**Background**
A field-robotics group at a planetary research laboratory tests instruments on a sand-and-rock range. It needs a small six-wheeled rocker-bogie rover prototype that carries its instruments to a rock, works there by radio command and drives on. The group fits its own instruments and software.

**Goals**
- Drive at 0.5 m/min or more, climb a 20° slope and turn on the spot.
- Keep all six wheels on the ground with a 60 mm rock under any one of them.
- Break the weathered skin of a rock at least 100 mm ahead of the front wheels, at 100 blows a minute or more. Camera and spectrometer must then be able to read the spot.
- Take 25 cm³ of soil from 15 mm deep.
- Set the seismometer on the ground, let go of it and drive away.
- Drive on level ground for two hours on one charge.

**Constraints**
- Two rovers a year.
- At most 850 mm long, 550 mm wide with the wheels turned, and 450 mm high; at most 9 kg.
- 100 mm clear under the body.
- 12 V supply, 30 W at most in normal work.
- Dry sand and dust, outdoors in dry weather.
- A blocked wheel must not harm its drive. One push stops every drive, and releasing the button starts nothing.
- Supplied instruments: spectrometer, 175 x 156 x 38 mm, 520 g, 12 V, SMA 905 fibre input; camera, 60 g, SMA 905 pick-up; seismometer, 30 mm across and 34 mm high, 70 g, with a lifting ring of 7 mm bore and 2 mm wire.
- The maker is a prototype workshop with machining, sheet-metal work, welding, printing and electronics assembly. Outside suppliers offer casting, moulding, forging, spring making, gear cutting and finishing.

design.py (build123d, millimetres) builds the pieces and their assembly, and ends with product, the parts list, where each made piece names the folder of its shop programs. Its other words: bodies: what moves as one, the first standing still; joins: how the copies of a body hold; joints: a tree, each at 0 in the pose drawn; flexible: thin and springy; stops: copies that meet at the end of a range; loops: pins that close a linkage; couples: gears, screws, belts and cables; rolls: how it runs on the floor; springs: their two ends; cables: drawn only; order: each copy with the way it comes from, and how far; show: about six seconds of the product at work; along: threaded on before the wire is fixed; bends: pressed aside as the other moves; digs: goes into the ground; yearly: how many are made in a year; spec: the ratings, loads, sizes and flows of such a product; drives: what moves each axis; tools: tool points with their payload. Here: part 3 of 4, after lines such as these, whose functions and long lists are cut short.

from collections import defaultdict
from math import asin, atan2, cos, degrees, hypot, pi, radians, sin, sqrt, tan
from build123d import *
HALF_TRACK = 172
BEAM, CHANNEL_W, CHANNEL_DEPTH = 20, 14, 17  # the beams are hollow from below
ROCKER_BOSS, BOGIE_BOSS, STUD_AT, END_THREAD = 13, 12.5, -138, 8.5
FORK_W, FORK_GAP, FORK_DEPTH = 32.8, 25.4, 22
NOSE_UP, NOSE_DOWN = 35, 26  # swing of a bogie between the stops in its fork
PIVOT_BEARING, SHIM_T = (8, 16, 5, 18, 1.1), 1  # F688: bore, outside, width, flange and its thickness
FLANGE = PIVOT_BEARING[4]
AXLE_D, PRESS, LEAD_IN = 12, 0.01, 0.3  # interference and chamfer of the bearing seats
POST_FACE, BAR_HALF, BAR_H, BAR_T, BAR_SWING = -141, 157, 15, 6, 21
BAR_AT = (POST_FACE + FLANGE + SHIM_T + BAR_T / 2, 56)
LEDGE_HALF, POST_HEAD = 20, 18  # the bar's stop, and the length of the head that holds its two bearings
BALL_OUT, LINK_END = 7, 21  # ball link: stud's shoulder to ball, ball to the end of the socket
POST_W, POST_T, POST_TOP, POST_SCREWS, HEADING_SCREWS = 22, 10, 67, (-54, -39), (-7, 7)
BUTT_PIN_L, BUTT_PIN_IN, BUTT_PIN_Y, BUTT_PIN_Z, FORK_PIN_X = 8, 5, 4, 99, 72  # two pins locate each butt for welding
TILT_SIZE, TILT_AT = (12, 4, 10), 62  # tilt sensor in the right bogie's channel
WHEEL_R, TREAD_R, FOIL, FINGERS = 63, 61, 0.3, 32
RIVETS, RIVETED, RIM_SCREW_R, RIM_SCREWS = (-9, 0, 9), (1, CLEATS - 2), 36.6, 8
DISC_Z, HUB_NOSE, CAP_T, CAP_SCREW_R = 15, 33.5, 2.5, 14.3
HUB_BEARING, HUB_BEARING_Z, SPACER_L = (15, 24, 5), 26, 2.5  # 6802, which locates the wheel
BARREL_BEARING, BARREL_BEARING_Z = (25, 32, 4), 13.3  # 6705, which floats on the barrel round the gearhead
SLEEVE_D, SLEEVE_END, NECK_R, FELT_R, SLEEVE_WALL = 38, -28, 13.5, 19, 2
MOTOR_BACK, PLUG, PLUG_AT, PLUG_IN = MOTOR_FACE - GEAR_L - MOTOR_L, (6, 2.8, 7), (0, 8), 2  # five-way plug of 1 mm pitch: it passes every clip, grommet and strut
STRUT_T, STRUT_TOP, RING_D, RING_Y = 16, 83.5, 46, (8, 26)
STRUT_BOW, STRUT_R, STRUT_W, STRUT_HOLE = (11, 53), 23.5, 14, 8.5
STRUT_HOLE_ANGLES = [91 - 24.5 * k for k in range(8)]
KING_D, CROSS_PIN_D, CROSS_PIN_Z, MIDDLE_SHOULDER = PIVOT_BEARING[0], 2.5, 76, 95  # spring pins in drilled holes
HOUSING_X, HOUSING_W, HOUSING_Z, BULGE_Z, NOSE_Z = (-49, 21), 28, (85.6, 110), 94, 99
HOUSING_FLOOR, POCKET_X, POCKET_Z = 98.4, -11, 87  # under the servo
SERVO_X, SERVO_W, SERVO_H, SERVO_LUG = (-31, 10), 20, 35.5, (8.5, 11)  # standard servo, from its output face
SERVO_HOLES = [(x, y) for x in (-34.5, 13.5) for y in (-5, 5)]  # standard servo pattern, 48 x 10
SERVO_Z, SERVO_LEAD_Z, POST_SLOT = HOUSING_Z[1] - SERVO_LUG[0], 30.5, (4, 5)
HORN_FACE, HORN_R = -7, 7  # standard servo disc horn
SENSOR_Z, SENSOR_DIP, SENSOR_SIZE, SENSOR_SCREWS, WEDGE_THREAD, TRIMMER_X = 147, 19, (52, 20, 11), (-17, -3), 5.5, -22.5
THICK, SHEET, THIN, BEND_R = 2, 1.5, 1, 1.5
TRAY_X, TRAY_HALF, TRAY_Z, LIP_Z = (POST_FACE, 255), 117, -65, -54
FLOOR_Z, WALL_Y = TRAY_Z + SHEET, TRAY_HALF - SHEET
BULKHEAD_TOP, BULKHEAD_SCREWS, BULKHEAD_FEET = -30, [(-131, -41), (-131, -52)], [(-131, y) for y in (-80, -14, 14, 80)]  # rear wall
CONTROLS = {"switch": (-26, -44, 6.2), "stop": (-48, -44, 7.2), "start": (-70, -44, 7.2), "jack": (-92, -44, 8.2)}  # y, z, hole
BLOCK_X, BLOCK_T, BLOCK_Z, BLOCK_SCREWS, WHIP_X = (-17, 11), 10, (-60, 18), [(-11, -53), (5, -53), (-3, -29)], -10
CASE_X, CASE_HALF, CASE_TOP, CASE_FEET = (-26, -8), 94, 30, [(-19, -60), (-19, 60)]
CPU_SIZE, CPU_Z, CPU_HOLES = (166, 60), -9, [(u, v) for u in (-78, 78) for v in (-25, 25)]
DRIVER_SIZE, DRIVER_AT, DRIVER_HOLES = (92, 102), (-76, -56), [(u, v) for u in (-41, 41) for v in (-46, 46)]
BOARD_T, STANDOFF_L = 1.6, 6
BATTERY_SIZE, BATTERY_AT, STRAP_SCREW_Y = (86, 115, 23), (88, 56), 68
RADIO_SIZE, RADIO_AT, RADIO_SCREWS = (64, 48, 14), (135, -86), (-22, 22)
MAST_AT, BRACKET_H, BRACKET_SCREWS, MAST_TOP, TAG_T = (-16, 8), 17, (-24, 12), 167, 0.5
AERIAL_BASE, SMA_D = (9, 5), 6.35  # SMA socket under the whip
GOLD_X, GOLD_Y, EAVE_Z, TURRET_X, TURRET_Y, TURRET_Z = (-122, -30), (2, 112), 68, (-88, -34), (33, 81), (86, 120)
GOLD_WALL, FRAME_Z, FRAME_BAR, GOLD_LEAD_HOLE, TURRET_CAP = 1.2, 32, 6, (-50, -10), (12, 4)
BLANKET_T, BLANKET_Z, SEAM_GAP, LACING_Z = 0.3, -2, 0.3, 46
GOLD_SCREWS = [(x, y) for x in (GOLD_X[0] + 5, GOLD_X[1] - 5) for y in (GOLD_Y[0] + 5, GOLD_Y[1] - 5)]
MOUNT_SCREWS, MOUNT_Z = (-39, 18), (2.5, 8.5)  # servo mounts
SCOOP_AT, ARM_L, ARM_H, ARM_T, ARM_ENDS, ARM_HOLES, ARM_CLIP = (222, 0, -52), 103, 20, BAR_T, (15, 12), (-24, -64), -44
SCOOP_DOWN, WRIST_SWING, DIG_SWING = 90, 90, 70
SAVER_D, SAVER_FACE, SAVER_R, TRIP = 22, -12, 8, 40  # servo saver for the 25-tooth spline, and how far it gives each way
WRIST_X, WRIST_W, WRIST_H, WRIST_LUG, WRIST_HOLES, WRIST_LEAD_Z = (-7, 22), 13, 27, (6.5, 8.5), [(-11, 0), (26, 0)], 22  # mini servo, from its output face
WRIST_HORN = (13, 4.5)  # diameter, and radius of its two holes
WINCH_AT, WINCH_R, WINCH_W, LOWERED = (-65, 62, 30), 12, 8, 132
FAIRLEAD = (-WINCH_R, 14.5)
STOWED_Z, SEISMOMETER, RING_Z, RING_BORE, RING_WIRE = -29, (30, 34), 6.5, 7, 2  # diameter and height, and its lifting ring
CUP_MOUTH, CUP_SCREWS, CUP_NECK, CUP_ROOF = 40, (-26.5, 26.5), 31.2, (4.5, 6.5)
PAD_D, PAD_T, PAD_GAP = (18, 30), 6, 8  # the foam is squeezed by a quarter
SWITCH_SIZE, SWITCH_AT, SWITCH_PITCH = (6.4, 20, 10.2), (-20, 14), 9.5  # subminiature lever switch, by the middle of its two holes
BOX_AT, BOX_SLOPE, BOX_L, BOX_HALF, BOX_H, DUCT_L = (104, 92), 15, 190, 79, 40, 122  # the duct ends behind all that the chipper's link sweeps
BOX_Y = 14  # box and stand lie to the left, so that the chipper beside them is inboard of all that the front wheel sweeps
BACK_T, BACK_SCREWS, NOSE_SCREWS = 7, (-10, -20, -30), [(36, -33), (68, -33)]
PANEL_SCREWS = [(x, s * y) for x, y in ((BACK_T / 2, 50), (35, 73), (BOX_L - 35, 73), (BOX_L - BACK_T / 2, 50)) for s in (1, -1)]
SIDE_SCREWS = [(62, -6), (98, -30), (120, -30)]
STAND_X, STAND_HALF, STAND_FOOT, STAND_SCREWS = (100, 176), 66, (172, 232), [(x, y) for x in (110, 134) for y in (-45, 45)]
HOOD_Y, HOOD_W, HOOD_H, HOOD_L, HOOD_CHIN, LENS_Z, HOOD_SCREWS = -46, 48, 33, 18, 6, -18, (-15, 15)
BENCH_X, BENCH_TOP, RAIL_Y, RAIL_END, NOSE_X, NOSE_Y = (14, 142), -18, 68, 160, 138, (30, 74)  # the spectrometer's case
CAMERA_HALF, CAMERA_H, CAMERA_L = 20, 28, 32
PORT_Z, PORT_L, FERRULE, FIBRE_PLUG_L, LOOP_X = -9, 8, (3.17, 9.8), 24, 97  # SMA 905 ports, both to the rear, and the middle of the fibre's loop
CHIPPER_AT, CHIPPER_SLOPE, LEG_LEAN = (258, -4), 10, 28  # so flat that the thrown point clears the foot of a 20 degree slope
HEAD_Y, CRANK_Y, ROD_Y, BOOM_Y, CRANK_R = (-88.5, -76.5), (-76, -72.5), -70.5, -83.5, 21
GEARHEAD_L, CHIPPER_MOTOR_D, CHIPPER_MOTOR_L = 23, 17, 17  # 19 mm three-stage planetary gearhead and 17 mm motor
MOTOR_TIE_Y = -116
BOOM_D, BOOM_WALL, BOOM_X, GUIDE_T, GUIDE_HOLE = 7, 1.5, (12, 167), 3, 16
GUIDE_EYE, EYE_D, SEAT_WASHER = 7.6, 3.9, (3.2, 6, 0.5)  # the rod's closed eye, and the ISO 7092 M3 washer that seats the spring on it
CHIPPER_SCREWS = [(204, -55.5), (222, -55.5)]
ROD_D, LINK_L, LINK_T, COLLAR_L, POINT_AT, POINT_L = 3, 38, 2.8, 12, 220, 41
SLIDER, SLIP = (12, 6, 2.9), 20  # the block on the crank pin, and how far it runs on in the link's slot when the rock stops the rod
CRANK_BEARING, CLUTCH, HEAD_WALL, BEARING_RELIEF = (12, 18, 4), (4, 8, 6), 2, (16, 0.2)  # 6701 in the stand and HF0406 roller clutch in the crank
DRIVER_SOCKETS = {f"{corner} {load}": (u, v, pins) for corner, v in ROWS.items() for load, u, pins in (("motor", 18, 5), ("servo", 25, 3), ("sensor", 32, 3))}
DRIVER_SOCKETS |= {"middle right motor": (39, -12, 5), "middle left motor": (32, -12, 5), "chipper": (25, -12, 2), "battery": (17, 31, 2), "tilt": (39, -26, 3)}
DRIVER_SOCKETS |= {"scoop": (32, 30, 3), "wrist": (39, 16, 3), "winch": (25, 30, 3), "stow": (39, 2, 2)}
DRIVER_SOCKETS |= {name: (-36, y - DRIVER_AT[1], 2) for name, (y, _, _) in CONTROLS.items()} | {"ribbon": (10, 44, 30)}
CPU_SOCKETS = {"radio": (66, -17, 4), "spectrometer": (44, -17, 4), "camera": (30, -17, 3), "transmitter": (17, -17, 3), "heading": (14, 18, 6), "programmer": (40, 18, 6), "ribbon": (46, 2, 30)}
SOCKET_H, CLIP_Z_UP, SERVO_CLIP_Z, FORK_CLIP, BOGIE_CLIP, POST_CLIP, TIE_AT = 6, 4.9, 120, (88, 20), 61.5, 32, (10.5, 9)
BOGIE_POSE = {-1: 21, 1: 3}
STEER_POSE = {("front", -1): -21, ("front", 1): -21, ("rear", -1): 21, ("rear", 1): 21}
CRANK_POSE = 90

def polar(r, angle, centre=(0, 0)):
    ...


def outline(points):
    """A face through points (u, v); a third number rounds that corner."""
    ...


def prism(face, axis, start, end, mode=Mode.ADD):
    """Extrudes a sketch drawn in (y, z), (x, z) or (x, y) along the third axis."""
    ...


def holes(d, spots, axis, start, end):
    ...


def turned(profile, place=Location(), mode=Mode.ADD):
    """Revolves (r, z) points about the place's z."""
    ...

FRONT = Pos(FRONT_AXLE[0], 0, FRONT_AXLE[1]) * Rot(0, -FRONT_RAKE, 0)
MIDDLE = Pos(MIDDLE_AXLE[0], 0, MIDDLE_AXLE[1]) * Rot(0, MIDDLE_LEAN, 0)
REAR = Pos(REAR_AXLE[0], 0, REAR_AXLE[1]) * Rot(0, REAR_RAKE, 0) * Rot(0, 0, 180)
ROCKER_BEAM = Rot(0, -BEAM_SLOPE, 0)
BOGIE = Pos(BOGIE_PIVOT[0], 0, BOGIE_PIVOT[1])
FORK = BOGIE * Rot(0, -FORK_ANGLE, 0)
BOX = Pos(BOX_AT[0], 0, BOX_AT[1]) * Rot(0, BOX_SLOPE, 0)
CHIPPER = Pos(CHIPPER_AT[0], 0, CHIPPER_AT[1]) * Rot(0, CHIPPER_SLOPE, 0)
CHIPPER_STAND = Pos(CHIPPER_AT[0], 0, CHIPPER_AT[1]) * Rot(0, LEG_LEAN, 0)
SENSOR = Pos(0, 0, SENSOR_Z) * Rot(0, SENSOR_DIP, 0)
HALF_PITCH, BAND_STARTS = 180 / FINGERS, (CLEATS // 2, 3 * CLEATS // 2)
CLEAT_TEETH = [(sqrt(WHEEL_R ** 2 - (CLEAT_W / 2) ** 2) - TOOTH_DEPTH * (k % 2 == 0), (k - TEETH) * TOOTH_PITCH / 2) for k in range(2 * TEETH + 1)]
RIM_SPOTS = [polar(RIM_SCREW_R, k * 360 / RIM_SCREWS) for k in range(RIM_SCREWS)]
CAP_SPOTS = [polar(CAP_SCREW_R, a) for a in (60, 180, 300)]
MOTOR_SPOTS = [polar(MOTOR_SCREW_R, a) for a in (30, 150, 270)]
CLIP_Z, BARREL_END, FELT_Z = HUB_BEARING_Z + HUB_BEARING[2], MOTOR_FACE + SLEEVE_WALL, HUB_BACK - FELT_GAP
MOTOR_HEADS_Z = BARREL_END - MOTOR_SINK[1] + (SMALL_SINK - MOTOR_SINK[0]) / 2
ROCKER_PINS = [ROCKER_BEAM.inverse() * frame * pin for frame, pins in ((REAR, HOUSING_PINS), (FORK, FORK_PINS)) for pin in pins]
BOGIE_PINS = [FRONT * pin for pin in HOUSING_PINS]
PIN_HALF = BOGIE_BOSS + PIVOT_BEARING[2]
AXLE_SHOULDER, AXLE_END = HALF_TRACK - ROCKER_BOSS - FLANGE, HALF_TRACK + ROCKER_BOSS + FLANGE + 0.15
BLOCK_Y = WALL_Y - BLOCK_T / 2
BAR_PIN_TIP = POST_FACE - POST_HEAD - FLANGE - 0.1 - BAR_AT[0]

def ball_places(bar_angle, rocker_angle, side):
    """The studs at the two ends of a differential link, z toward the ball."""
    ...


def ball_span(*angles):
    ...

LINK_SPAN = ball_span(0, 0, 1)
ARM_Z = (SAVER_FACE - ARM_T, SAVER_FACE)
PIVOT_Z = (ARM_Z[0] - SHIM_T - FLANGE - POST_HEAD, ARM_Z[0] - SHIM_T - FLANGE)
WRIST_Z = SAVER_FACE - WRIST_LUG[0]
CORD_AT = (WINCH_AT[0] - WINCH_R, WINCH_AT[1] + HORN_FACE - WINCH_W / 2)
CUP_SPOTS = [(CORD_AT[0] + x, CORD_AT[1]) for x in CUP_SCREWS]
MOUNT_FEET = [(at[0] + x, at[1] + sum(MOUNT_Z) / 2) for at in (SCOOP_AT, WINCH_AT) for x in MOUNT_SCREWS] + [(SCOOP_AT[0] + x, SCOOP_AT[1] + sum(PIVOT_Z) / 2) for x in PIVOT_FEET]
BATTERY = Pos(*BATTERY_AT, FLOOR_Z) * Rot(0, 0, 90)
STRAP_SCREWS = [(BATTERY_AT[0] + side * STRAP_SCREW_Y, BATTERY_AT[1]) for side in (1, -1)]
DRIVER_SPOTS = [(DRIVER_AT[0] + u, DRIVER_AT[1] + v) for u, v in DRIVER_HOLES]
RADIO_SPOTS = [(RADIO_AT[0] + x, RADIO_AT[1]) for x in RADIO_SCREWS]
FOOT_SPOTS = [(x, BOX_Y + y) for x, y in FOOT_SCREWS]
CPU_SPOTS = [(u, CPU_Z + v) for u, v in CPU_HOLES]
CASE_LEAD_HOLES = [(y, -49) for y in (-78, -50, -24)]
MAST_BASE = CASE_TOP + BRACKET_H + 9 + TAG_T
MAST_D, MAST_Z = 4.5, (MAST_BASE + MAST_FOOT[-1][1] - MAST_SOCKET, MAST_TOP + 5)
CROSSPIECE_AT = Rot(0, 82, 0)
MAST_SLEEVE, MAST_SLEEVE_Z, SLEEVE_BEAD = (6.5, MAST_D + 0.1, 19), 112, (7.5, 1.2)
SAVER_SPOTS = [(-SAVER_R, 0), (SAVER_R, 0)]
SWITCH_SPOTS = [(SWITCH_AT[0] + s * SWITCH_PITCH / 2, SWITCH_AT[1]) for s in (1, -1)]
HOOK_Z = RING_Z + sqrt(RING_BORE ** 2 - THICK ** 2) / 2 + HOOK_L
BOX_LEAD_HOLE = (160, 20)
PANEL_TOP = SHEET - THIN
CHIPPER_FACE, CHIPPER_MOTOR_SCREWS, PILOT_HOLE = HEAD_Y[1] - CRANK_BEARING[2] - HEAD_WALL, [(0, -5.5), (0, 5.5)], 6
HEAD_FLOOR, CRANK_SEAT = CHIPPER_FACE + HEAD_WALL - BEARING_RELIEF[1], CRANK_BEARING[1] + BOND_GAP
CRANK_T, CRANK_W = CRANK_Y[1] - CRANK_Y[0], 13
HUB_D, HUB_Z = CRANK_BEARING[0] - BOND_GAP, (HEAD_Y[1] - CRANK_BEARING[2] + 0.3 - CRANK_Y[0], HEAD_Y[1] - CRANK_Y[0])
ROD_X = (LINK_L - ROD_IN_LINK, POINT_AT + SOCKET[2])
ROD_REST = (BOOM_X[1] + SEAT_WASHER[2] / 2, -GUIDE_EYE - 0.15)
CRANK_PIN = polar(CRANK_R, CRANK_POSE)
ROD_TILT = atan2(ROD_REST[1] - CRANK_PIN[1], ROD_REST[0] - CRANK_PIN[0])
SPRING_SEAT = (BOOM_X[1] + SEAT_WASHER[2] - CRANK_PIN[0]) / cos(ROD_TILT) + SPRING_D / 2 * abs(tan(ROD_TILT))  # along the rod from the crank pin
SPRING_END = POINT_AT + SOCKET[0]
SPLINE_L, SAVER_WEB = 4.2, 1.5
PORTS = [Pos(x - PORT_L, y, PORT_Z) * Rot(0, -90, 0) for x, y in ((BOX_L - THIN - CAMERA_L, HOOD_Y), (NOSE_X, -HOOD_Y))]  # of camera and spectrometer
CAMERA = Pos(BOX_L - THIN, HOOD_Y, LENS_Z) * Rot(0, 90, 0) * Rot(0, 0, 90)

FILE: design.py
def make_control(kind):
    """Panel parts: z = 0 is the panel's outer face."""
    body, d, top = {"switch": (5.5, 6, [(1.5, 5), (1.6, 14)]), "stop": (4.75, 7, [(2.9, 5), (2.9, 11), (2, 12)]), "jack": (5, 8, [(2.8, 5), (2.8, -4)])}[kind]
    with BuildPart() as part:
        turned([(0, -14), (body, -14), (body, -THICK), (d / 2, -THICK), (d / 2, 5), *top, (0, top[-1][1])])
    return part.part


def make_panel_nut(d):
    with BuildPart() as part:
        prism(outline([polar((d + 2.5) / sqrt(3), a) for a in range(0, 360, 60)]), "z", 0, 2)
        holes(d, [(0, 0)], "z", 0, 2)
    return part.part


# ======================================================== Stance
def root(f, low, high):
    """Where f changes its sign."""
    for _ in range(30):
        middle = (low + high) / 2
        low, high = (middle, high) if (f(middle) > 0) == (f(low) > 0) else (low, middle)
    return low


def point(place, *p):
    return list((place * Pos(*(p or (0, 0, 0)))).position)


def way(place, *v):
    return list(Vector(point(place, *v)) - place.position)


def linkage(bar_angle):
    """The rockers' angles, and each corner's frame, for an angle of the differential bar."""
    angles = {s: root(lambda a: ball_span(bar_angle, a, s) - LINK_SPAN, -30, 30) for s in (-1, 1)}
    rockers = {s: Pos(0, s * HALF_TRACK, 0) * Rot(0, a, 0) for s, a in angles.items()}
    bogies = {s: rockers[s] * BOGIE * Rot(0, BOGIE_POSE[s], 0) for s in (-1, 1)}
    corners = {(end, s): frame for s in (-1, 1) for end, frame in (("front", bogies[s] * FRONT), ("middle", bogies[s] * MIDDLE), ("rear", rockers[s] * REAR))}
    return angles, rockers, bogies, corners


def inboard(key):
    """Along which way of a corner's y the body lies."""
    return key[1] if key[0] == "rear" else -key[1]


def strut_place(corner, key):
    return corner * Rot(0, 0, STEER_POSE.get(key, 0) + 90 - 90 * inboard(key))


def ground(bar_angle):
    """The plane under three corner wheels, and the height of the fourth above it."""
    corners, up = linkage(bar_angle)[3], Vector(0, 0, 1)
    struts = [strut_place(corners[key], key) for key in STEER_POSE]
    for _ in range(4):
        feet = []
        for strut in struts:
            axle = Vector(way(strut, 0, 1, 0))
            lean = axle.dot(up)
            feet.append(strut.position - up * (WHEEL_R * sqrt(1 - lean ** 2) + abs(lean) * CLEAT_TEETH[-2][1]))
        up = (feet[1] - feet[0]).cross(feet[2] - feet[0]).normalized()
    return Plane(up * feet[0].dot(up), x_dir=Vector(0, 1, 0).cross(up), z_dir=up), (feet[3] - feet[0]).dot(up)


# ======================================================== Assembly
places, bodies, joins, joints, drives, cables = defaultdict(list), defaultdict(list, body=[]), [], [], [], []
steps = [[]]
FLIP = Rot(180, 0, 0)
ALONG_X, ALONG_Y = Rot(0, 90, 0), Rot(-90, 0, 0)  # turn z onto +x or +y
THREAD_LOCK = "glue"  # every screw in metal gets thread-locker; only those that a joint could unwind are listed
SIDES = {-1: "right", 1: "left"}


def copy(piece, body, place):
    places[piece].append(place)
    bodies[body].append(name := f"{piece}-{len(places[piece])}")
    return name


def step(names, frame=None, come=(0, 0, 1), travel=20):
    steps[-1].append({"put": names, **({"from": way(frame, *come), "travel": travel} if steps[-1] else {})})


def put(piece, body, *where, come=(0, 0, 1), travel=20, on=None, by="press"):
    """Copies that come in together, from a direction in the first one's frame."""
    names = [copy(piece, body, place) for place in where]
    step(names, where[0], come, travel)
    joins.extend([name, on, by] for name in names if on)
    return names[0]


def put_unit(parts, place, come=(0, 0, 1), travel=20):
    names = [copy(piece, body, place) for piece, body in parts]
    step(names, place, come, travel)
    return names


def begin():
    steps.append([])


def end(name, frame=None, come=(0, 0, 1), travel=60):
    group = steps.pop()
    first = not any("put" in s for s in steps[-1])
    steps[-1] += [{"group": name, "steps": group}, {"put": ["@" + name], **({} if first else {"from": way(frame, *come), "travel": travel})}]


def hinge(name, on, moves, place, axis=(0, 0, 1), **more):
    joints.append({"name": name, "type": "hinge", "on": on, "moves": moves, "at": point(place), "axis": way(place, *axis), **more})


def drive(joint, by, rated, peak, speed):
    drives.append({"joint": joint, "by": by, "rated": rated, "peak": peak, "speed": speed})


def bearing(kind, housing, fixed, turning, place, come=(0, 0, -1), travel=12, by="press"):
    outer, inner = put_unit([(f"{kind} bearing outer", fixed), (f"{kind} bearing inner", turning)], place, come, travel)
    joins.append([outer, housing, by])


def clip(body, on, place):
    put("Cable clip", body, place, on=on, by="glue")


def lead_way(key):
    """The hole of a strut that its motor's lead takes."""
    return polar(STRUT_R, STRUT_HOLE_ANGLES[key[0] == "middle"], STRUT_BOW)


def wheel_drive(key, strut, body, frame):
    """A strut with its gearmotor and wheel; frame has z outboard."""
    name = f"{key[0]} {SIDES[key[1]]}"
    wheel = name + " wheel"
    leg = put("Strut", body, strut)
    put("Cable bush", body, strut * Pos(-STRUT_T / 2, *lead_way(key)) * ALONG_X, come=(0, 0, -1), on=leg)
    begin()
    sleeve = put("Drive sleeve", body, frame)
    motor = put_unit([("Wheel gearmotor", body), ("Wheel gearmotor shaft", wheel)], frame, (0, 0, -1), 65)
    put("Countersunk screw M2x5", body, *[frame * Pos(*spot, MOTOR_HEADS_Z) for spot in MOTOR_SPOTS], travel=25)
    put("End cap", body, frame * Pos(0, 0, SLEEVE_END), come=(0, 0, -1), on=sleeve)
    put("Motor plug", body, frame, come=(0, 0, -1), on=motor[0])
    end(name + " drive", frame, travel=30)
    put("Dog screw M4x6", body, strut * Pos(SLEEVE_D / 2 + 3.98, sum(RING_Y) / 2, 0) * ALONG_X)
    put("Felt ring", body, frame * Pos(0, 0, FELT_Z), travel=30)
    put("Bearing collar", body, frame * Pos(0, 0, BARREL_END))
    frame = frame * Rot(0, 0, WHEEL_POSE[key])
    begin()
    tread = put("Tread", wheel, frame)
    for start in BAND_STARTS:
        half = frame * Rot(0, 0, 2 * start * HALF_PITCH)
        put("Cleat band", wheel, half, come=(*polar(1, 90 - HALF_PITCH), 0), travel=70, on=tread, by="weld")
        for k in RIVETED:
            put("Rivet", wheel, *[half * Rot(0, 0, 2 * k * HALF_PITCH) * Pos(TREAD_R + FOIL, 0, z) * ALONG_X for z in RIVETS], travel=5)
    put("Drum", wheel, frame, come=(0, 0, -1), travel=45)
    hub = put("Hub", wheel, frame)
    put("Pan screw M2x6", wheel, *[frame * Pos(*spot, DISC_Z) for spot in RIM_SPOTS])
    bearing("Barrel", hub, wheel, body, frame * Pos(0, 0, BARREL_BEARING_Z), travel=35)
    end(wheel, frame, travel=70)
    bearing("Hub", hub, wheel, body, frame * Pos(0, 0, HUB_BEARING_Z), (0, 0, 1), 20)
    put("Circlip", body, frame * Pos(0, 0, CLIP_Z + 0.05), on=sleeve, by="snap")
    put("Spacer", wheel, frame * Pos(0, 0, CLIP_Z))
    put("Hub cap", wheel, frame)
    put("Pan screw M2x6", wheel, *[frame * Pos(*spot, HUB_NOSE + CAP_T) for spot in CAP_SPOTS])
    places["Wheel gearmotor shaft"][-1] = frame
    hinge(wheel, body, wheel, strut, (0, 1 if way(strut, 0, 1, 0)[1] > 0 else -1, 0))
    drive(wheel, motor, 1.0, 2.2, 9)
    return leg


def leg(key, corner, body):
    """Slides a finished strut onto its kingpin and pins it."""
    strut = strut_place(corner, key)
    begin()
    name = wheel_drive(key, strut, body, strut * Rot(90, 0, 0))
    end(f"{key[0]} {SIDES[key[1]]} leg", strut, (0, 0, -1), 20)
    put("Cross pin", body, strut * Pos(-STRUT_T / 2, 0, CROSS_PIN_Z) * ALONG_X, on=name)


def steering(key, corner, link, housing):
    name = f"{key[0]} {SIDES[key[1]]} steering"
    strut = strut_place(corner, key)
    bearing("Pivot", housing, link, name, corner * Pos(0, 0, HOUSING_Z[0] - FLANGE))
    bearing("Pivot", housing, link, name, corner * Pos(0, 0, HOUSING_FLOOR + FLANGE) * FLIP, travel=25)
    put("Kingpin", name, strut, travel=45)
    put("Shim", name, strut * Pos(0, 0, STRUT_TOP), come=(0, 0, -1))  # picked at assembly to take up the end play
    leg(key, corner, name)
    servo = put_unit([("Steering servo", link), ("Steering servo spline", name)], corner * Pos(0, 0, SERVO_Z))
    places["Steering servo spline"][-1] = strut * Pos(0, 0, SERVO_Z)
    put("Button screw M3x8", link, *[corner * Pos(*spot, SERVO_Z + SERVO_LUG[1]) for spot in SERVO_HOLES], travel=35)
    top = corner * SENSOR
    put("Sensor wedge", link, top, on=servo[0], by="glue")
    put("Sensor plate", link, top)
    sensor = put("Proximity sensor", link, top * Pos(0, 0, THIN))
    put("Cap screw M2x14", link, *[top * Pos(x, 0, THIN + SENSOR_SIZE[2] - 2.5) for x in SENSOR_SCREWS])
    put("Sensor shield", link, top * Pos(SENSOR_SIZE[0] / 2 - 17, 0, THIN + SENSOR_SIZE[2]), on=sensor, by="glue")
    clip(link, servo[0], corner * Pos(0, inboard(key) * SERVO_W / 2, SERVO_CLIP_Z) * Rot(-90 * inboard(key), 0, 0))
    hinge(name, link, name, corner * Pos(0, 0, HOUSING_FLOOR), range=[-65 - STEER_POSE[key], 65 - STEER_POSE[key]])
    drive(name, servo, 0.8, 1.3, 60)


def end_screw(body, place):
    put("Washer M4", body, place)
    put("Button screw M4x8", body, place * Pos(0, 0, 1))


def butt_pins(body, beam, frame, pins):
    for pin in pins:
        put("Butt pin", body, frame * pin * Pos(0, 0, BUTT_PIN_IN - BUTT_PIN_L), come=(0, 0, -1), on=beam)


def suspension(s):
    side = SIDES[s]
    rocker, bogie, outward = side + " rocker", side + " bogie", Rot(-90 * s, 0, 0)
    at, swing = BODY * ROCKERS[s], BODY * BOGIES[s]
    front, middle, rear = (BODY * CORNERS[k, s] for k in ("front", "middle", "rear"))
    # The left rocker follows the right one through the differential.
    # Rockers and bogies swing freely: the ground under the wheels moves and holds them, with the rover on it
    hinge(rocker, "body", rocker, at, (0, 1, 0), **({"range": ROCKER_RANGE, "holds_by": "load", "lifted": True} if s < 0 else {}))
    hinge(bogie, rocker, bogie, swing, (0, 1, 0), range=[-NOSE_UP - BOGIE_POSE[s], NOSE_DOWN - BOGIE_POSE[s]], holds_by="load", lifted=True)
    begin()
    beam = put("Rocker beam", rocker, at * ROCKER_BEAM)
    butt_pins(rocker, beam, at * ROCKER_BEAM, ROCKER_PINS)
    fork = put("Fork", rocker, at * FORK, come=(0, 0, -1), on=beam, by="weld")
    housing = put("Corner housing", rocker, rear, come=(1, 0, 0), on=beam, by="weld")
    for f in (1, -1):
        bearing("Pivot", beam, rocker, "body", at * Pos(0, f * (ROCKER_BOSS + FLANGE), 0) * Rot(90 * f, 0, 0))
    clip(rocker, fork, at * Pos(FORK_CLIP[0], -s * FORK_W / 2, FORK_CLIP[1]) * Rot(90 * s, 0, 0))
    steering(("rear", s), rear, rocker, housing)
    begin()
    arm = put("Bogie beam", bogie, swing)
    butt_pins(bogie, arm, swing, BOGIE_PINS)
    housing = put("Corner housing", bogie, front, come=(1, 0, 0), on=arm, by="weld")
    clip(bogie, arm, swing * Pos(BOGIE_CLIP, -s * BEAM / 2, 0) * Rot(90 * s, 0, 0))
    if s < 0:
        put("Tilt sensor", bogie, swing * Pos(TILT_AT, (CHANNEL_W - TILT_SIZE[1]) / 2, -TILT_SIZE[2] / 2), come=(0, 0, -1), on=arm, by="glue")
    steering(("front", s), front, bogie, housing)
    put("Shim", bogie, middle * Pos(0, 0, MIDDLE_SHOULDER), travel=30)  # picked at assembly to bring the cross holes into line
    put("Middle pin", bogie, strut_place(middle, ("middle", s)), travel=45)
    leg(("middle", s), middle, bogie)
    end(bogie, at * FORK, (-1, 0, 0), 40)
    for f in (1, -1):
        bearing("Pivot", fork, rocker, bogie, swing * Pos(0, f * PIN_HALF, 0) * Rot(90 * f, 0, 0))
    put("Bogie pin", bogie, swing * outward, travel=40)
    end_screw(bogie, swing * outward * Pos(0, 0, -PIN_HALF) * FLIP)
    end(side + " side", at, (0, s, 0), 40)
    end_screw("body", BODY * outward * Pos(0, 0, AXLE_END))
    for angle in joints[[j["name"] for j in joints].index(bogie)]["range"]:
        stops.append({"joint": bogie, "at": angle, "between": [arm, fork]})


def differential_link(s):
    side = SIDES[s]
    link = side + " link"
    upper, lower = (BODY * stud for stud in ball_places(BAR_POSE, ROCKER_POSE[s], s))
    a, b = (Vector(point(stud, 0, 0, BALL_OUT)) for stud in (upper, lower))
    rod = Location(Plane(a, x_dir=Vector(way(upper, 0, 0, 1)).cross(b - a), z_dir=b - a))
    ends = [copy("Ball stud", body, stud) for body, stud in (("bar", upper), (side + " rocker", lower))]
    step(ends[:1], upper)
    step(ends[1:], lower, travel=12)
    begin()
    shank = put("Link rod", link, rod * Pos(0, 0, LINK_SPAN / 2))
    for place in (rod, rod * Pos(0, 0, LINK_SPAN) * FLIP):
        put("Ball socket", link, place, come=(0, 0, -1), on=shank, by=THREAD_LOCK)
    end(link, upper)
    steps[-1][-1] = {"put": ["@" + link], "turn": {"at": list(a), "axis": way(BODY, 1, 0, 0), "angle": -12 * s}, "path": [way(upper, 0, 0, 9), way(BODY, 18, 0, 0), way(BODY, 0, 0, 120)]}
    joints.append({"name": link, "type": "ball", "on": "bar", "moves": link, "at": list(a), "axis": way(rod, 0, 0, 1), "range": [-25, 25]})
    loops.append({"between": [link, side + " rocker"], "type": "ball", "at": list(b), "axis": way(lower, 0, 0, 1)})


def under_floor(piece, spots):
    put(piece, "body", *[BODY * Pos(*spot, TRAY_Z) * FLIP for spot in spots])


def clinch(sheet, *where):
    put("Clinch nut M3", "body", *where, travel=4, on=sheet)


def tool_servo(name, at, mount, kind, output):
    """A servo on its side, with its shaft toward the right."""
    frame = BODY * Pos(*at) * ALONG_Y
    begin()
    put(mount, "body", frame)
    if name == "winch":
        put("Screw eye", "body", frame * Pos(*FAIRLEAD, MOUNT_Z[0]) * FLIP)
    servo = put_unit([(kind, "body"), (f"{kind} {output}", name)], frame, travel=50)
    put("Button screw M3x8", "body", *[frame * Pos(*spot, SERVO_LUG[1]) for spot in SERVO_HOLES], travel=35)
    drive(name, servo, 0.8, 1.3, 120)
    return frame


def chassis():
    tray = put("Tray", "body", BODY)
    put("Standoff", "body", *[BODY * Pos(*spot, TRAY_Z) for spot in DRIVER_SPOTS], come=(0, 0, -1), on=tray)
    put("Driver board", "body", BODY * Pos(*DRIVER_AT, TRAY_Z + STANDOFF_L), travel=50)
    put("Button screw M3x6", "body", *[BODY * Pos(*spot, TRAY_Z + STANDOFF_L + BOARD_T) for spot in DRIVER_SPOTS])
    begin()
    wall = put("Bulkhead", "body", BODY)
    for s in SIDES:
        clinch(wall, *[BODY * Pos(x, s * (WALL_Y - THICK), z) * Rot(90 * s, 0, 0) for x, z in BULKHEAD_SCREWS])
    clinch(wall, *[BODY * Pos(*spot, FLOOR_Z + THICK) for spot in BULKHEAD_FEET])
    for piece, (y, z, d) in zip(("Main switch", "Stop button", "Start button", "Charging socket"), CONTROLS.values()):
        put(piece, "body", BODY * Pos(TRAY_X[0], y, z) * Rot(0, -90, 0), come=(0, 0, -1))
        put(f"Panel nut M{int(d)}", "body", BODY * Pos(TRAY_X[0], y, z) * Rot(0, -90, 0))
    put("Post", "body", BODY, come=(-1, 0, 0))
    put("Button screw M3x8", "body", *[BODY * Pos(TRAY_X[0] + THICK, 0, z) * ALONG_X for z in POST_SCREWS])
    centre = BODY * Pos(BAR_AT[0], 0, BAR_AT[1]) * Rot(BAR_POSE, 0, 0)
    for x, f in ((POST_FACE + FLANGE, 1), (POST_FACE - POST_HEAD - FLANGE, -1)):
        bearing("Pivot", "Post-1", "body", "bar", BODY * Pos(x, 0, BAR_AT[1]) * Rot(0, -90 * f, 0))
    begin()
    bar = put("Differential bar", "bar", centre)
    put("Bar pin", "bar", centre * ALONG_X, travel=35, on=bar)
    put("Shim", "bar", centre * ALONG_X * Pos(0, 0, -BAR_T / 2 - SHIM_T), come=(0, 0, -1), travel=30)
    end("bar", centre, (1, 0, 0), 35)
    end_screw("bar", centre * ALONG_X * Pos(0, 0, BAR_PIN_TIP) * FLIP)
    clip("body", "Post-1", BODY * Pos(TRAY_X[0] - POST_T, 0, POST_CLIP) * Rot(0, -90, 0))
    top = BODY * Pos(TRAY_X[0] - POST_T / 2, 0, POST_TOP)
    put("Heading sensor", "body", top)
    put("Cap screw M2x8", "body", *[top * Pos(0, y, 4) for y in HEADING_SCREWS], travel=30)
    end("bulkhead", BODY, (-1, 0, 0), 30)
    under_floor("Button screw M3x6", BULKHEAD_FEET)
    hinge("differential", "body", "bar", centre, (1, 0, 0))
    stops.extend({"joint": "right rocker", "at": angle, "between": [bar, "Post-1"]} for angle in ROCKER_RANGE)
    for s in SIDES:
        put("Axle block", "body", BODY * Pos(0, s * BLOCK_Y, 0), come=(0, -s, 0))
        put("Button screw M3x6", "body", *[BODY * Pos(x, s * TRAY_HALF, z) * Rot(-90 * s, 0, 0) for x, z in BULKHEAD_SCREWS + BLOCK_SCREWS])
    begin()
    case = put("Case", "body", BODY)
    clinch(case, *[BODY * Pos(*spot, FLOOR_Z + THICK) for spot in CASE_FEET])
    put("Grommet 14", "body", *[BODY * Pos(CASE_X[1] - THICK, *spot) * ALONG_X for spot in CASE_LEAD_HOLES], travel=8)
    inward = Rot(0, -90, 0) * Rot(0, 0, -90)
    put("Standoff", "body", *[BODY * Pos(CASE_X[1], *spot) * inward for spot in CPU_SPOTS], come=(0, 0, -1), on=case)
    bracket = BODY * Pos(*MAST_AT, CASE_TOP)
    put("Mast bracket", "body", bracket)
    put("Button screw M3x6", "body", *[bracket * Pos(-2, y, -THICK) * FLIP for y in BRACKET_SCREWS], travel=12)
    put("Processor board", "body", BODY * Pos(CASE_X[1] - STANDOFF_L, 0, CPU_Z) * inward)
    put("Button screw M3x6", "body", *[BODY * Pos(CASE_X[1] - STANDOFF_L - BOARD_T, *spot) * inward for spot in CPU_SPOTS])
    end("case", BODY, travel=90)
    under_floor("Button screw M3x6", CASE_FEET)
    put("Axle", "body", BODY * ALONG_Y, travel=2 * AXLE_END)
    for piece, s in (("Dog screw M4x6", -1), ("Set screw M4x4", 1)):
        put(piece, "body", BODY * Pos(AXLE_D / 2 + 4, s * BLOCK_Y, 0) * ALONG_X)
    steps[-1].append({"put": [copy("Cable tie", "body", BODY * Pos(0, TIE_AT[1], 0) * ALONG_Y)], "in_place": "tied"})
    joins.append(["Cable tie-1", "Axle-1", "tie"])
    put("Battery", "body", BODY * BATTERY, travel=50)
    begin()
    strap = put("Battery strap", "body", BODY * BATTERY)
    clinch(strap, *[BODY * Pos(*spot, FLOOR_Z + SHEET) for spot in STRAP_SCREWS])
    end("strap", BODY)
    put("Radio modem", "body", BODY * Pos(*RADIO_AT, FLOOR_Z), travel=50)
    under_floor("Button screw M3x6", STRAP_SCREWS + RADIO_SPOTS)


def scoop():
    frame = tool_servo("scoop", SCOOP_AT, "Scoop mount", "Scoop servo", "spline")
    wrist = frame * Pos(-ARM_L, 0, WRIST_Z)
    horn, pin = wrist * Pos(0, 0, HORN_FACE), frame * Pos(0, 0, sum(ARM_Z) / 2)
    saver = put_unit([("Servo saver hub", "scoop"), ("Servo saver ring", "arm")], frame, (0, 0, -1))
    put("Button screw M3x6", "scoop", frame * Pos(0, 0, -SPLINE_L - SAVER_WEB) * FLIP)
    begin()
    arm = put("Scoop arm", "arm", frame)
    put("Bar pin", "arm", pin, travel=35, on=arm)
    servo = put_unit([("Wrist servo", "arm"), ("Wrist servo horn", "bucket")], wrist, travel=30)
    places["Wrist servo horn"][-1] = wrist * Rot(0, 0, 90)
    put("Pan screw M2x6", "arm", *[wrist * Pos(*spot, WRIST_LUG[1]) for spot in WRIST_HOLES], travel=30)
    clip("arm", arm, frame * Pos(ARM_CLIP, 0, ARM_Z[1]))
    begin()
    cheek = put("Scoop cheek", "bucket", horn)
    put("Scoop", "bucket", horn, come=(0, 0, -1), on=cheek, by="weld")
    end("bucket", horn, (0, 0, -1), 20)
    put("Pan screw M2x6", "bucket", *[horn * Pos(0, s * WRIST_HORN[1], -THICK) * FLIP for s in (1, -1)], travel=40)
    end("arm", frame, (0, 0, -1), 30)
    put("Countersunk screw M2x10", "arm", *[frame * Pos(*spot, ARM_Z[0]) * FLIP for spot in SAVER_SPOTS], travel=35)
    put("Shim", "arm", frame * Pos(0, 0, ARM_Z[0] - SHIM_T), come=(0, 0, -1), travel=30)
    begin()
    block = put("Scoop pivot", "body", frame)
    for z, turn in ((PIVOT_Z[0] - FLANGE, Location()), (PIVOT_Z[1] + FLANGE, FLIP)):
        bearing("Pivot", block, "body", "arm", frame * Pos(0, 0, z) * turn)
    end("scoop pivot", frame, (0, 0, -1), 30)
    end_screw("arm", pin * Pos(0, 0, BAR_PIN_TIP) * FLIP)
    end("scoop", BODY)
    hinge("scoop", "body", "scoop", frame * Pos(0, 0, -SPLINE_L), (0, 0, -1), range=[0, SCOOP_DOWN])
    hinge("trip", "scoop", "arm", frame * Pos(0, 0, SAVER_FACE / 2), (0, 0, -1), range=[-TRIP, TRIP], holds_by=saver, after={"scoop": SCOOP_DOWN})
    stops.extend({"joint": "trip", "at": angle, "between": saver} for angle in (-TRIP, TRIP))
    hinge("wrist", "arm", "bucket", horn, (0, 0, -1), range=[-WRIST_SWING, WRIST_SWING], after={"scoop": SCOOP_DOWN})
    drive("wrist", servo, 0.25, 0.4, 120)


def winch():
    stowed = BODY * Pos(*CORD_AT, STOWED_Z)
    begin()
    cup = put("Seismometer cup", "body", stowed)
    put("Stow pad", "body", stowed * Pos(0, 0, CUP_ROOF[0] - PAD_T), come=(0, 0, -1), travel=45, on=cup, by="glue")
    put_unit([("Stow switch", "body"), ("Stow switch lever", "body")], stowed)
    put("Tapping screw 2.2x13", "body", *[stowed * Pos(-SWITCH_SIZE[0] / 2, *spot) * Rot(0, -90, 0) for spot in SWITCH_SPOTS])
    end("cup", BODY)
    under_floor("Tapping screw 2.9x9.5", CUP_SPOTS)
    horn = tool_servo("winch", WINCH_AT, "Winch mount", "Tool servo", "horn") * Pos(0, 0, HORN_FACE)
    put("Winch drum", "winch", horn, come=(0, 0, -1))
    put("Pan screw M2x12", "winch", *[horn * Pos(x, 0, -WINCH_W) * FLIP for x in (-HORN_R, HORN_R)])
    end("winch", BODY, travel=90)
    under_floor("Button screw M3x6", MOUNT_FEET)
    hinge("winch", "body", "winch", horn, (0, 0, -1), range=[0, degrees(LOWERED / WINCH_R)])
    # The hook is let down under the tray and loaded there by hand
    begin()
    unit = put("Seismometer", "seismometer", stowed)
    hook = copy("Release hook", "seismometer", stowed * Pos(0, THICK / 2, HOOK_Z) * Rot(90, 0, 0))
    steps[-1].append({"put": [hook], "path": [way(stowed, 0, 0, -2), way(stowed, -15, 0, 0)]})
    joins.append([hook, unit, "linked"])
    end("seismometer", stowed, (0, 0, -1), 80)
    # The range ends with the seismometer on the ground; a little more cord lets the hook swing out and leaves it there
    leaves = point(BODY, *CORD_AT, WINCH_AT[2] - FAIRLEAD[1])
    joints.append({"name": "lowering", "type": "cord", "on": "body", "moves": "seismometer", "at": leaves, "axis": [0, 0, -1], "range": [0, LOWERED]})
    cord = [("body", point(BODY, *CORD_AT, WINCH_AT[2])), ("body", leaves), ("seismometer", point(stowed, 0, 0, HOOK_Z + 3))]
    cables.append({"d": 1, "finish": "white cord", "through": [[body, p, [0, 0, -1]] for body, p in cord]})


def superstructure():
    shell = put("Gold housing", "body", BODY, travel=130)
    under_floor("Tapping screw 2.9x9.5", GOLD_SCREWS)
    foil = put("Foil blanket", "body", BODY, travel=130, on=shell, by="glue")
    put("Housing frame", "body", BODY, travel=100, on=foil, by="glue")
    axis = BODY * Pos(*MAST_AT, 0)
    put("Solder tag", "body", axis * Pos(0, 0, MAST_BASE - TAG_T))
    foot = put("Mast foot", "body", axis * Pos(0, 0, MAST_BASE))
    mast = put("Mast", "body", axis * Pos(0, 0, MAST_Z[0]), on=foot, by="glue")
    put("Mast sleeve", "body", axis * Pos(0, 0, MAST_SLEEVE_Z), travel=60, on=mast, by="glue")
    put("Crosspiece", "body", axis * Pos(0, 0, MAST_Z[1]) * CROSSPIECE_AT, come=way(CROSSPIECE_AT.inverse(), 0, 0, 1), on=mast, by="glue")
    put("Video transmitter", "body", axis * Pos(0, -18.5, CASE_TOP + BRACKET_H), on="Mast bracket-1", by="glue")
    for piece in ("Aerial base", "Whip aerial"):
        put(piece, "body", BODY * Pos(WHIP_X, -BLOCK_Y, BLOCK_Z[1]))

def instruments():
    box = UNDER_BOX * BOX
    begin()
    shell = put("Instrument box", "body", box)
    bench = put("Spectrometer", "body", box, travel=45)
    lens = box * CAMERA * Pos(0, 0, THIN)
    copy("Camera", "body", box * CAMERA)
    steps[-1].append({"put": ["Camera-1"], "path": [way(box, -10, 0, 0), way(box, 0, 0, 45)]})
    put("Hood", "body", lens)
    put("Button screw M2.5x8", "body", *[lens * Pos(v, 0, 2) for v in HOOD_SCREWS], travel=30)
    put("Button screw M2.5x8", "body", *[box * Pos(BOX_L, *spot) * ALONG_X for spot in NOSE_SCREWS])
    begin()
    stand = put("Box stand", "body", UNDER_BOX)
    clinch(stand, *[BODY * Pos(*spot, FLOOR_Z + SHEET) for spot in FOOT_SPOTS])
    end("stand", box, (0, 0, -1))
    put("Button screw M3x8", "body", *[box * Pos(*spot, -BOX_H - SHEET) * FLIP for spot in STAND_SCREWS])
    put("Grommet 12", "body", box * Pos(*BOX_LEAD_HOLE, -BOX_H - SHEET), travel=8)
    put("Box back", "body", box, travel=45)
    for s in SIDES:
        put("Button screw M2.5x6", "body", *[box * Pos(x, s * BOX_HALF, z) * Rot(-90 * s, 0, 0) for x, z in [(BACK_T / 2 + 0.5, z) for z in BACK_SCREWS] + SIDE_SCREWS])
    for port in PORTS:
        copy("Fibre plug", "body", box * port)
        steps[-1].append({"put": [bodies["body"][-1]], "path": [way(box, -FERRULE[1] - 2, 0, 0), way(box, 0, 0, 30)]})
    clip("body", bench, box * Pos(LOOP_X + HOOD_Y, 0, BENCH_TOP) * Rot(0, 0, 90))
    put("Panel", "body", box)
    put("Countersunk screw M2x5", "body", *[box * Pos(*spot, PANEL_TOP) for spot in PANEL_SCREWS])
    put("Cable duct", "body", box * Pos(0, -BOX_HALF, -BOX_H - 0.5), come=(0, -1, 0), on=shell, by="glue")
    put("Cable duct", "body", box * Pos(BOX_L - 9, DUCT_L / 2, -BOX_H) * Rot(0, 0, -90) * Rot(90, 0, 0) * Pos(0, 0, -7), come=(0, -1, 0), on=shell, by="glue")
    end("instruments", BODY)
    under_floor("Button screw M3x6", FOOT_SPOTS)


def chipper():
    head, upright = BODY * CHIPPER, BODY * CHIPPER_STAND
    begin()
    stand = put("Chipper stand", "body", upright)
    shaft = upright * Pos(0, CHIPPER_FACE, 0) * ALONG_Y
    motor = put_unit([("Chipper gearhead", "body"), ("Chipper motor", "body"), ("Chipper motor shaft", "chipper shaft")], shaft, (0, 0, -1))
    put("Countersunk screw M2x5", "body", *[shaft * Pos(*spot, HEAD_FLOOR - CHIPPER_FACE) for spot in CHIPPER_MOTOR_SCREWS])
    bearing("Crank", stand, "body", "crank", shaft * Pos(0, 0, HEAD_WALL), (0, 0, 1), by="glue")
    crank = head * Pos(0, CRANK_Y[0], 0) * ALONG_Y * Rot(0, 0, -CRANK_POSE)
    begin()
    arm = put("Crank", "crank", crank)
    clutch = put("Roller clutch", "crank", crank * Pos(0, 0, HUB_Z[0] + LEAD_IN), come=(0, 0, -1), on=arm)
    end("crank", crank, travel=20)
    joins.append([arm, "Crank bearing inner-1", "glue"])
    boom = put("Boom", "body", head * Pos(BOOM_X[0], BOOM_Y, 0) * ALONG_X, on=stand, by="glue")
    put("Guide", "body", head * Pos(BOOM_X[1] - GUIDE_T, ROD_Y + GUIDE_EYE, 0) * ALONG_X * Rot(0, 0, 90), on=boom, by="glue")
    lying = head * Pos(CRANK_PIN[0], ROD_Y, CRANK_PIN[1]) * Rot(0, -degrees(ROD_TILT), 0)
    put("Washer 4x9x0.5", "crank", crank * Pos(CRANK_R, 0, CRANK_T))
    block = put("Slider", "slider", lying * ALONG_Y)
    link = put("Rod link", "rod", lying * ALONG_Y)
    put("Washer 4x9x0.5", "crank", crank * Pos(CRANK_R, 0, CRANK_T + 3.5))
    put("Shoulder screw 4x4", "crank", crank * Pos(CRANK_R, 0, CRANK_T), on=arm, by=THREAD_LOCK)
    collar = put("Rod collar", "rod", lying * Pos(LINK_L, 0, 0) * ALONG_X)
    rod = put("Rod", "rod", lying * Pos(ROD_X[0], 0, 0) * ALONG_X, travel=ROD_X[1], on=link, by=THREAD_LOCK)
    copy("Seat washer", "body", head * Pos(BOOM_X[1], ROD_Y, ROD_REST[1]) * ALONG_X)
    step(["Seat washer-1"], lying, (1, 0, 0), 90)
    spring = put("Hammer spring", "body", lying * Pos(SPRING_SEAT, 0, 0) * ALONG_X, travel=80)
    put("Point", "rod", lying * Pos(POINT_AT, 0, 0) * ALONG_X, travel=30, on=rod, by=THREAD_LOCK)
    joins.append([collar, rod, THREAD_LOCK])
    steps[-1].append({"put": [copy("Motor tie", "body", BODY * Pos(CHIPPER_AT[0], MOTOR_TIE_Y, CHIPPER_AT[1]) * ALONG_Y * Rot(0, 0, 180))], "in_place": "tied"})
    joins.append(["Motor tie-1", motor[1], "tie"])
    end("chipper", BODY, travel=30)
    put("Button screw M3x6", "body", *[BODY * Pos(x, -TRAY_HALF, z) * Rot(90, 0, 0) for x, z in CHIPPER_SCREWS])
    hinge("chipper", "body", "chipper shaft", crank, (0, 0, -1), after={"overrun": 0})
    hinge("overrun", "chipper shaft", "crank", crank, (0, 0, -1), holds_by=[clutch, motor[2]], after={"chipper": 0})
    hinge("rod", "crank", "slider", lying, (0, 1, 0))
    joints.append({"name": "slip", "type": "slide", "on": "slider", "moves": "rod", "at": point(lying), "axis": way(lying, -1, 0, 0), "range": [0, SLIP]})
    stops.extend({"joint": "slip", "at": at, "between": [link, block]} for at in (0, SLIP))
    springs.append({"copy": spring, "from": ["body", point(lying, SPRING_SEAT, 0, 0)], "to": ["rod", point(lying, SPRING_END, 0, 0)]})
    # The rod slides and rocks in the guide's eye
    loops.append({"between": ["rod", "body"], "type": "slot", "at": point(head, ROD_REST[0], ROD_Y, ROD_REST[1]), "axis": way(head, 0, 1, 0), "along": way(lying, 1, 0, 0)})
    drive("chipper", [motor[0], motor[2]], 0.1, 0.25, 900)


WHEEL_POSE = {("front", -1): -17, ("middle", -1): 40, ("rear", -1): 6, ("front", 1): 150, ("middle", 1): 75, ("rear", 1): 200}
stops, loops, springs = [], [], []
BAR_POSE = root(lambda a: ground(a)[1], -8, 8)
ROCKER_POSE, ROCKERS, BOGIES, CORNERS = linkage(BAR_POSE)
ROCKER_RANGE = sorted(linkage(a)[0][-1] - ROCKER_POSE[-1] for a in (-BAR_SWING, BAR_SWING))
BODY = Location(ground(BAR_POSE)[0]).inverse()
UNDER_BOX = BODY * Pos(0, BOX_Y, 0)

chassis()
scoop()
winch()
superstructure()
instruments()
chipper()
for s in SIDES:
    suspension(s)
for s in SIDES:
    differential_link(s)


# ======================================================== Harness
def run(body, frame, *points):
    return [(body, Vector(point(frame, *p))) for p in points]


def headings(route):
    legs = [(b - a).normalized() for (_, a), (_, b) in zip(route, route[1:])]
    return [(a + b).normalized() for a, b in zip(legs[:1] + legs, legs + legs[-1:])]


def strand(route, k, count):
    """The k-th wire of a twisted loom."""
    side, radius, wire = Vector(1, 2, 3), {3: 1.4, 4: 1.7, 5: 2.1, 7: 2.8}[count], []
    for n, ((body, p), heading) in enumerate(zip(route, headings(route))):
        side = (side - heading * side.dot(heading)).normalized()
        u, v = polar(radius, 360 * k / count + 20 * n)
        wire.append((body, p + side * u + heading.cross(side) * v))
    return wire


def lead(d, colour, route):
    cables.append({"d": d, "finish": colour + " plastic", "through": [[body, list(p), list(h)] for (body, p), h in zip(route, headings(route))]})


def pair(route, apart=(0, 1.1, 0), d=2):
    for s, colour in ((-1, "#b02018"), (1, "#202020")):
        lead(d, colour, [(body, p + s * Vector(way(BODY, *apart))) for body, p in route])


def on_body(*points):
    return run("body", BODY, *points)


def from_driver(name, rise=3):
    u, v, _ = DRIVER_SOCKETS[name]
    return run("body", places["Driver board"][0], *[(u, v, BOARD_T + SOCKET_H + h) for h in (-1, rise)])


def from_cpu(name):
    u, v, _ = CPU_SOCKETS[name]
    return run("body", places["Processor board"][0], *[(u, v, BOARD_T + SOCKET_H + h) for h in (-1, 4)])


def through_case(hole, k):
    """Place k of seven in one of the case's grommets."""
    y, z = polar(3.2, 360 * k / 7, CASE_LEAD_HOLES[hole])
    return on_body((CASE_X[1] - 7, y, z), (CASE_X[1] + 2, y, z))


def driver_to_bay(name, hole, k):
    start, way_out = from_driver(name, 0), through_case(hole, k)
    x, y, z = point(BODY.inverse() * Pos(start[1][1]))
    return start + on_body((x + 10, y + (CASE_LEAD_HOLES[hole][0] - y) / 5, z + 9)) + way_out


def cpu_to_bay(name, hole, k):
    start = from_cpu(name)
    y = (point(BODY.inverse() * Pos(start[1][1]))[1] + CASE_LEAD_HOLES[hole][0]) / 2
    return start + on_body((-36, y, -38), (-26, CASE_LEAD_HOLES[hole][0], -49)) + through_case(hole, k)


def down_the_strut(key, body):
    """Through the strut's top hole and round its bow to the plug in the end cap."""
    n, (y, z) = inboard(key), lead_way(key)
    points = [(19, y + 3, z + 1), (7, y, z), (-7, y, z), (-18, y + 7, z - 4), (-17, 32, 56), (-12, 34, 38), (-9, 39, 26), (-3, 40, 14), (0, 34, PLUG_AT[1]), (0, PLUG[2] - PLUG_IN - MOTOR_BACK, PLUG_AT[1])]
    return run(body, BODY * strut_place(CORNERS[key], key), *[(n * x, y, z) for x, y, z in points])


def corner_leads(key, link, starts, route):
    """Motor, servo and sensor leads share a route, and part behind the clip on the servo."""
    name, clip_y = f"{key[0]} {SIDES[key[1]]}", SERVO_W / 2 + CLIP_Z_UP

    def here(*points):
        return run(link, BODY * CORNERS[key], *[(x, inboard(key) * y, z) for x, y, z in points])
    route = route + here((-46, 20, 105), (-22, 16, SERVO_CLIP_Z - 2), (-5, clip_y, SERVO_CLIP_Z), (6, clip_y, SERVO_CLIP_Z))
    ends = {"motor": (2.5, "white", here((23, 13, 114), (31, 10, 97)) + down_the_strut(key, name + " steering")),
            "servo": (2, "#b02018", here((18, 12, 120), (25, 5, 126), (18, 0, SERVO_Z + SERVO_LEAD_Z), (SERVO_X[1], 0, SERVO_Z + SERVO_LEAD_Z))),
            "sensor": (2, "#d87820" if key[0] == "rear" else "#202020", here((25, 14, 116), (38, 15, 126), (33, 20, 140), (23, 17, 146), (21, SENSOR_SIZE[1] / 2, 146)))}
    for k, (load, (d, colour, tail)) in enumerate(ends.items()):
        lead(d, colour, starts(f"{name} {load}", k) + strand(route, k, 3) + tail)


def side_harness(s):
    side = SIDES[s]

    def on(link, frames, *points):
        return run(f"{side} {link}", BODY * frames[s], *[(x, -s * y, z) for x, y, z in points])
    across = on_body((2, -50, -46), (7, -49, -35), (16, -45, -21), (20, -34, -6), (13, -14, 0), (TIE_AT[0], TIE_AT[1], 0), (12, 40, -6), (18, 74, -8))
    right_bay = on_body((8, -78, -46), (22, -70, -30), (24, -58, -8), (26, -72, 10))
    to_fork = on_body((28, s * 104, 12)) + on("rocker", ROCKERS, (52, 32, 22), *[(FORK_CLIP[0] + x, FORK_W / 2 + CLIP_Z_UP, FORK_CLIP[1]) for x in (-7, 7)])

    def to_front(name, k):
        if s < 0:
            return driver_to_bay(name, 0, 6 if name == "tilt" else k) + strand(right_bay + to_fork, k, 5)
        return driver_to_bay(name, 1, k) + strand(across, k, 7) + strand(to_fork, k, 4)

    def to_rear(name, k):
        if s < 0:
            return from_driver(name) + strand(on_body((-48, -101, -30), (-44, -112, -10), (-42, -128, -3)), k, 3)
        return driver_to_bay(name, 1, k + 4) + strand(across, k + 4, 7) + strand(on_body((24, 106, -12), (16, 126, -15), (-12, 133, -15), (-38, 138, -6)), k, 3)
    along = on("bogie", BOGIES, (12, 24, 26), (22, 22, 0), (40, 17, -5), *[(BOGIE_CLIP + x, BEAM / 2 + CLIP_Z_UP, 0) for x in (-7, 7)], (94, 18, -3))
    corner_leads(("front", s), side + " bogie", to_front, on("rocker", ROCKERS, (118, 20, 27), (140, 22, 16)) + along)
    corner_leads(("rear", s), side + " rocker", to_rear, on("rocker", ROCKERS, (-70, 27, 17), (-98, 25, 22), (-118, 25, 4), (-128, 26, -18)))
    slack = on("rocker", ROCKERS, (116, 23, 13), (129, 25, -6)) + on("bogie", BOGIES, (-4, 27, 2))
    lead(2.5, "#3868b0", to_front(f"middle {side} motor", 3) + slack + down_the_strut(("middle", s), side + " bogie"))
    if s < 0:
        below = (TILT_AT, (CHANNEL_W - TILT_SIZE[1]) / 2)
        loop = on("rocker", ROCKERS, (118, 25, 29), (140, 27, 17)) + on("bogie", BOGIES, (12, 29, 26), (22, 26, -2), (36, 19, -14), (53, 8, -18), (*below, -12), (*below, -TILT_SIZE[2] / 2))
        lead(1.5, "white", to_front("tilt", 4) + loop)


def body_harness():
    box, lip = UNDER_BOX * BOX, BOX_LEAD_HOLE
    pair(driver_to_bay("battery", 2, 0) + on_body((10, -12, -49), (13, 12, -50), (21, 26, -50), (BATTERY_AT[0] - BATTERY_SIZE[1] / 2, 28, -50)), (0, 0.9, 0.9), 2.4)
    for name, (y, z, _) in CONTROLS.items():
        pair(from_driver(name, 1) + on_body((-120, y, z), (TRAY_X[0] + 14, y, z)))
    ribbon = from_driver("ribbon") + on_body((-60, -18, -24), (-44, -38, -9)) + from_cpu("ribbon")[::-1]
    for k in range(-2, 3):
        lead(1, "grey", [(body, p + Vector(way(BODY, *polar(6 * k, -22.5 * min(4, max(0, 2 * n - 3))), 0))) for n, (body, p) in enumerate(ribbon)])
    exit_x, exit_y = SCOOP_AT[0] + SERVO_X[1], SCOOP_AT[1] + SERVO_LEAD_Z
    lead(2, "#d87820", driver_to_bay("scoop", 2, 1) + on_body((3, -12, -52), (3, 50, -55), (8, 86, -56), (28, 106, -57), (120, 108, -58), (226, 106, -56), (247, 95, -51), (251, 60, -46), (247, 38, -49), (exit_x + 6, exit_y, -52), (exit_x, exit_y, -52)))

    def into_housing(name, side):
        x, z = GOLD_LEAD_HOLE[0] + 2 * side, GOLD_LEAD_HOLE[1]
        return from_driver(name) + on_body((x, -22, -24), (x, -4, z), (x, 8, z))
    lead(2, "#d87820", into_housing("winch", 1) + on_body((-39, 42, -8), (-37, 76, 12), (-41, 90, 27), (-50, 92, 30), (-55, 92, 30)))
    for s, colour in ((1, "#b02018"), (-1, "#202020")):  # each from its own pin to its own tag
        tag = run("body", BODY * Pos(*CORD_AT, STOWED_Z), *[(x, SWITCH_AT[0] - 4 + s * y, SWITCH_AT[1] + z) for x, y, z in ((14 + s, 2, 13), (4, 4, 14), (0, 4, 6))])
        lead(1, colour, [(body, p + s * Vector(way(BODY, 0.6, 1, 0))) for body, p in into_housing("stow", -1)] + tag)
    motor = CHIPPER_AT[0] - CHIPPER_MOTOR_D / 2
    lead(2, "#b02018", driver_to_bay("chipper", 0, 4) + on_body((16, -86, -52), (60, -110, -54), (98, -112.7, -54), (172, -112.7, -54), (202, -107, -38), (220, -97, -14), (238, -96, -4),
                                                                (motor - 1, MOTOR_TIE_Y + 4, CHIPPER_AT[1]), (motor - 1, MOTOR_TIE_Y - 3, CHIPPER_AT[1])))
    radio = RADIO_AT[0] - RADIO_SIZE[0] / 2
    lead(2.5, "grey", cpu_to_bay("radio", 0, 5) + on_body((30, -82, -55), (radio - 10, -84, -56), (radio, -84, -56)))
    lead(2, "#202020", on_body((radio, -95, -56), (radio - 10, -95, -56), (36, -98, -48), (14, -99, -10), (14, -101, 12), (9, -107, 21), (3, -BLOCK_Y, 21), (WHIP_X + AERIAL_BASE[0] / 2 + 3, -BLOCK_Y, BLOCK_Z[1] + AERIAL_BASE[1] / 2)))
    lead(2, "#b02018", cpu_to_bay("transmitter", 2, 2) + on_body((3, -22, -45), (8, -23, -35), (18, -26, -22), (21, -28, -4), (16, -36, 22), (0, -38, 42), (-14, -31, 52), (-16, -26, 53), (-16, -21.5, 53)))
    lead(1, "#202020", on_body(*[(MAST_AT[0] + x, MAST_AT[1] + y, MAST_BASE + z) for x, y, z in ((6, -12, -1), (11, -11, -1), (14, -6, 0), (13, -1, 0.5), (9, 0, 0.5))]))
    lead(2, "white", from_cpu("heading") + on_body((-70, -12, 0), (-126, -17, -6), (-149, -17, -2), (-157, -7, 10), (-156, 0, POST_CLIP - 6), (-156, 0, POST_CLIP + 5), (-167, 0, 46), (-171, 0, 62), (-165, 0, 74), (-153.5, 0, 74)))
    floor = on_body((3, -24, -46), (9, -24, -36), (30, -22, -26), (110, -4, -24))
    to_box = floor + run("body", UNDER_BOX, (176, 16, -30), (202, 20, -29)) + run("body", box, (*lip, -BOX_H - 5), (*lip, 4 - BOX_H))
    lead(2.5, "#d8c040", cpu_to_bay("spectrometer", 2, 3) + strand(to_box, 0, 3) + run("body", box, (157, 20, -27), (148, 20, -24), (BENCH_X[1], 20, -24)))
    lead(2.5, "#202020", cpu_to_bay("camera", 2, 4) + strand(to_box, 1, 3) + run("body", box, (162, 14, -23), (168, -4, -18), (170, -18, -18), (170, HOOD_Y + CAMERA_HALF, -18)))
    # The wrist's lead hangs in a loop over the scoop's hinge, and runs down the arm
    frame, along, socket = BODY * Pos(*SCOOP_AT) * ALONG_Y, ARM_Z[1] + CLIP_Z_UP, (WRIST_X[1] - ARM_L, 0, WRIST_Z + WRIST_LEAD_Z)
    loop = run("body", frame, (-50, -30, -4), (-16, -34, -6), (8, -32, -6), (12, -22, -6))
    down = run("arm", frame, (0, -14, along), (-14, -8, along), (-28, 0, along), (ARM_CLIP - 8, 0, along), (socket[0] + 16, 0, -2), (socket[0] + 7, *socket[1:]), socket)
    lead(2, "#d87820", driver_to_bay("wrist", 2, 5) + strand(to_box, 2, 3)[:len(floor)] + loop + down)
    # A patch cord 250 long, in one bend of 46 radius
    bow = [(*polar(HOOD_Y, a, (LOOP_X, 0)), PORT_Z + (BENCH_TOP + CLIP_Z_UP - PORT_Z) * cos(radians(a)) ** 2) for a in range(90, -91, -30)]
    boots = [point(port, 0, 0, FIBRE_PLUG_L) for port in PORTS]
    lead(2, "#e07818", run("body", box, boots[0], *bow, boots[1]))


def lacing():
    """The cord tied round the blanket."""
    proud, corners = BLANKET_T + 1.8, [(0, 0), (1, 0), (1, 1), (0, 1)]
    ring = [Vector(GOLD_X[i] + proud * (2 * i - 1), GOLD_Y[j] + proud * (2 * j - 1), LACING_Z) for i, j in corners]
    through = []
    for a, b in zip(ring, ring[1:] + ring[:1]):
        heading = (b - a).normalized()
        through += [["body", point(BODY, *p), way(BODY, *heading)] for p in (a + heading, b - heading)]
    cables.append({"d": 1, "finish": "#d8a050 cord", "through": through + through[:1]})


for s in SIDES:
    side_harness(s)
body_harness()
lacing()


def copies(piece, shape):
    return [place * shape for place in places[piece]]
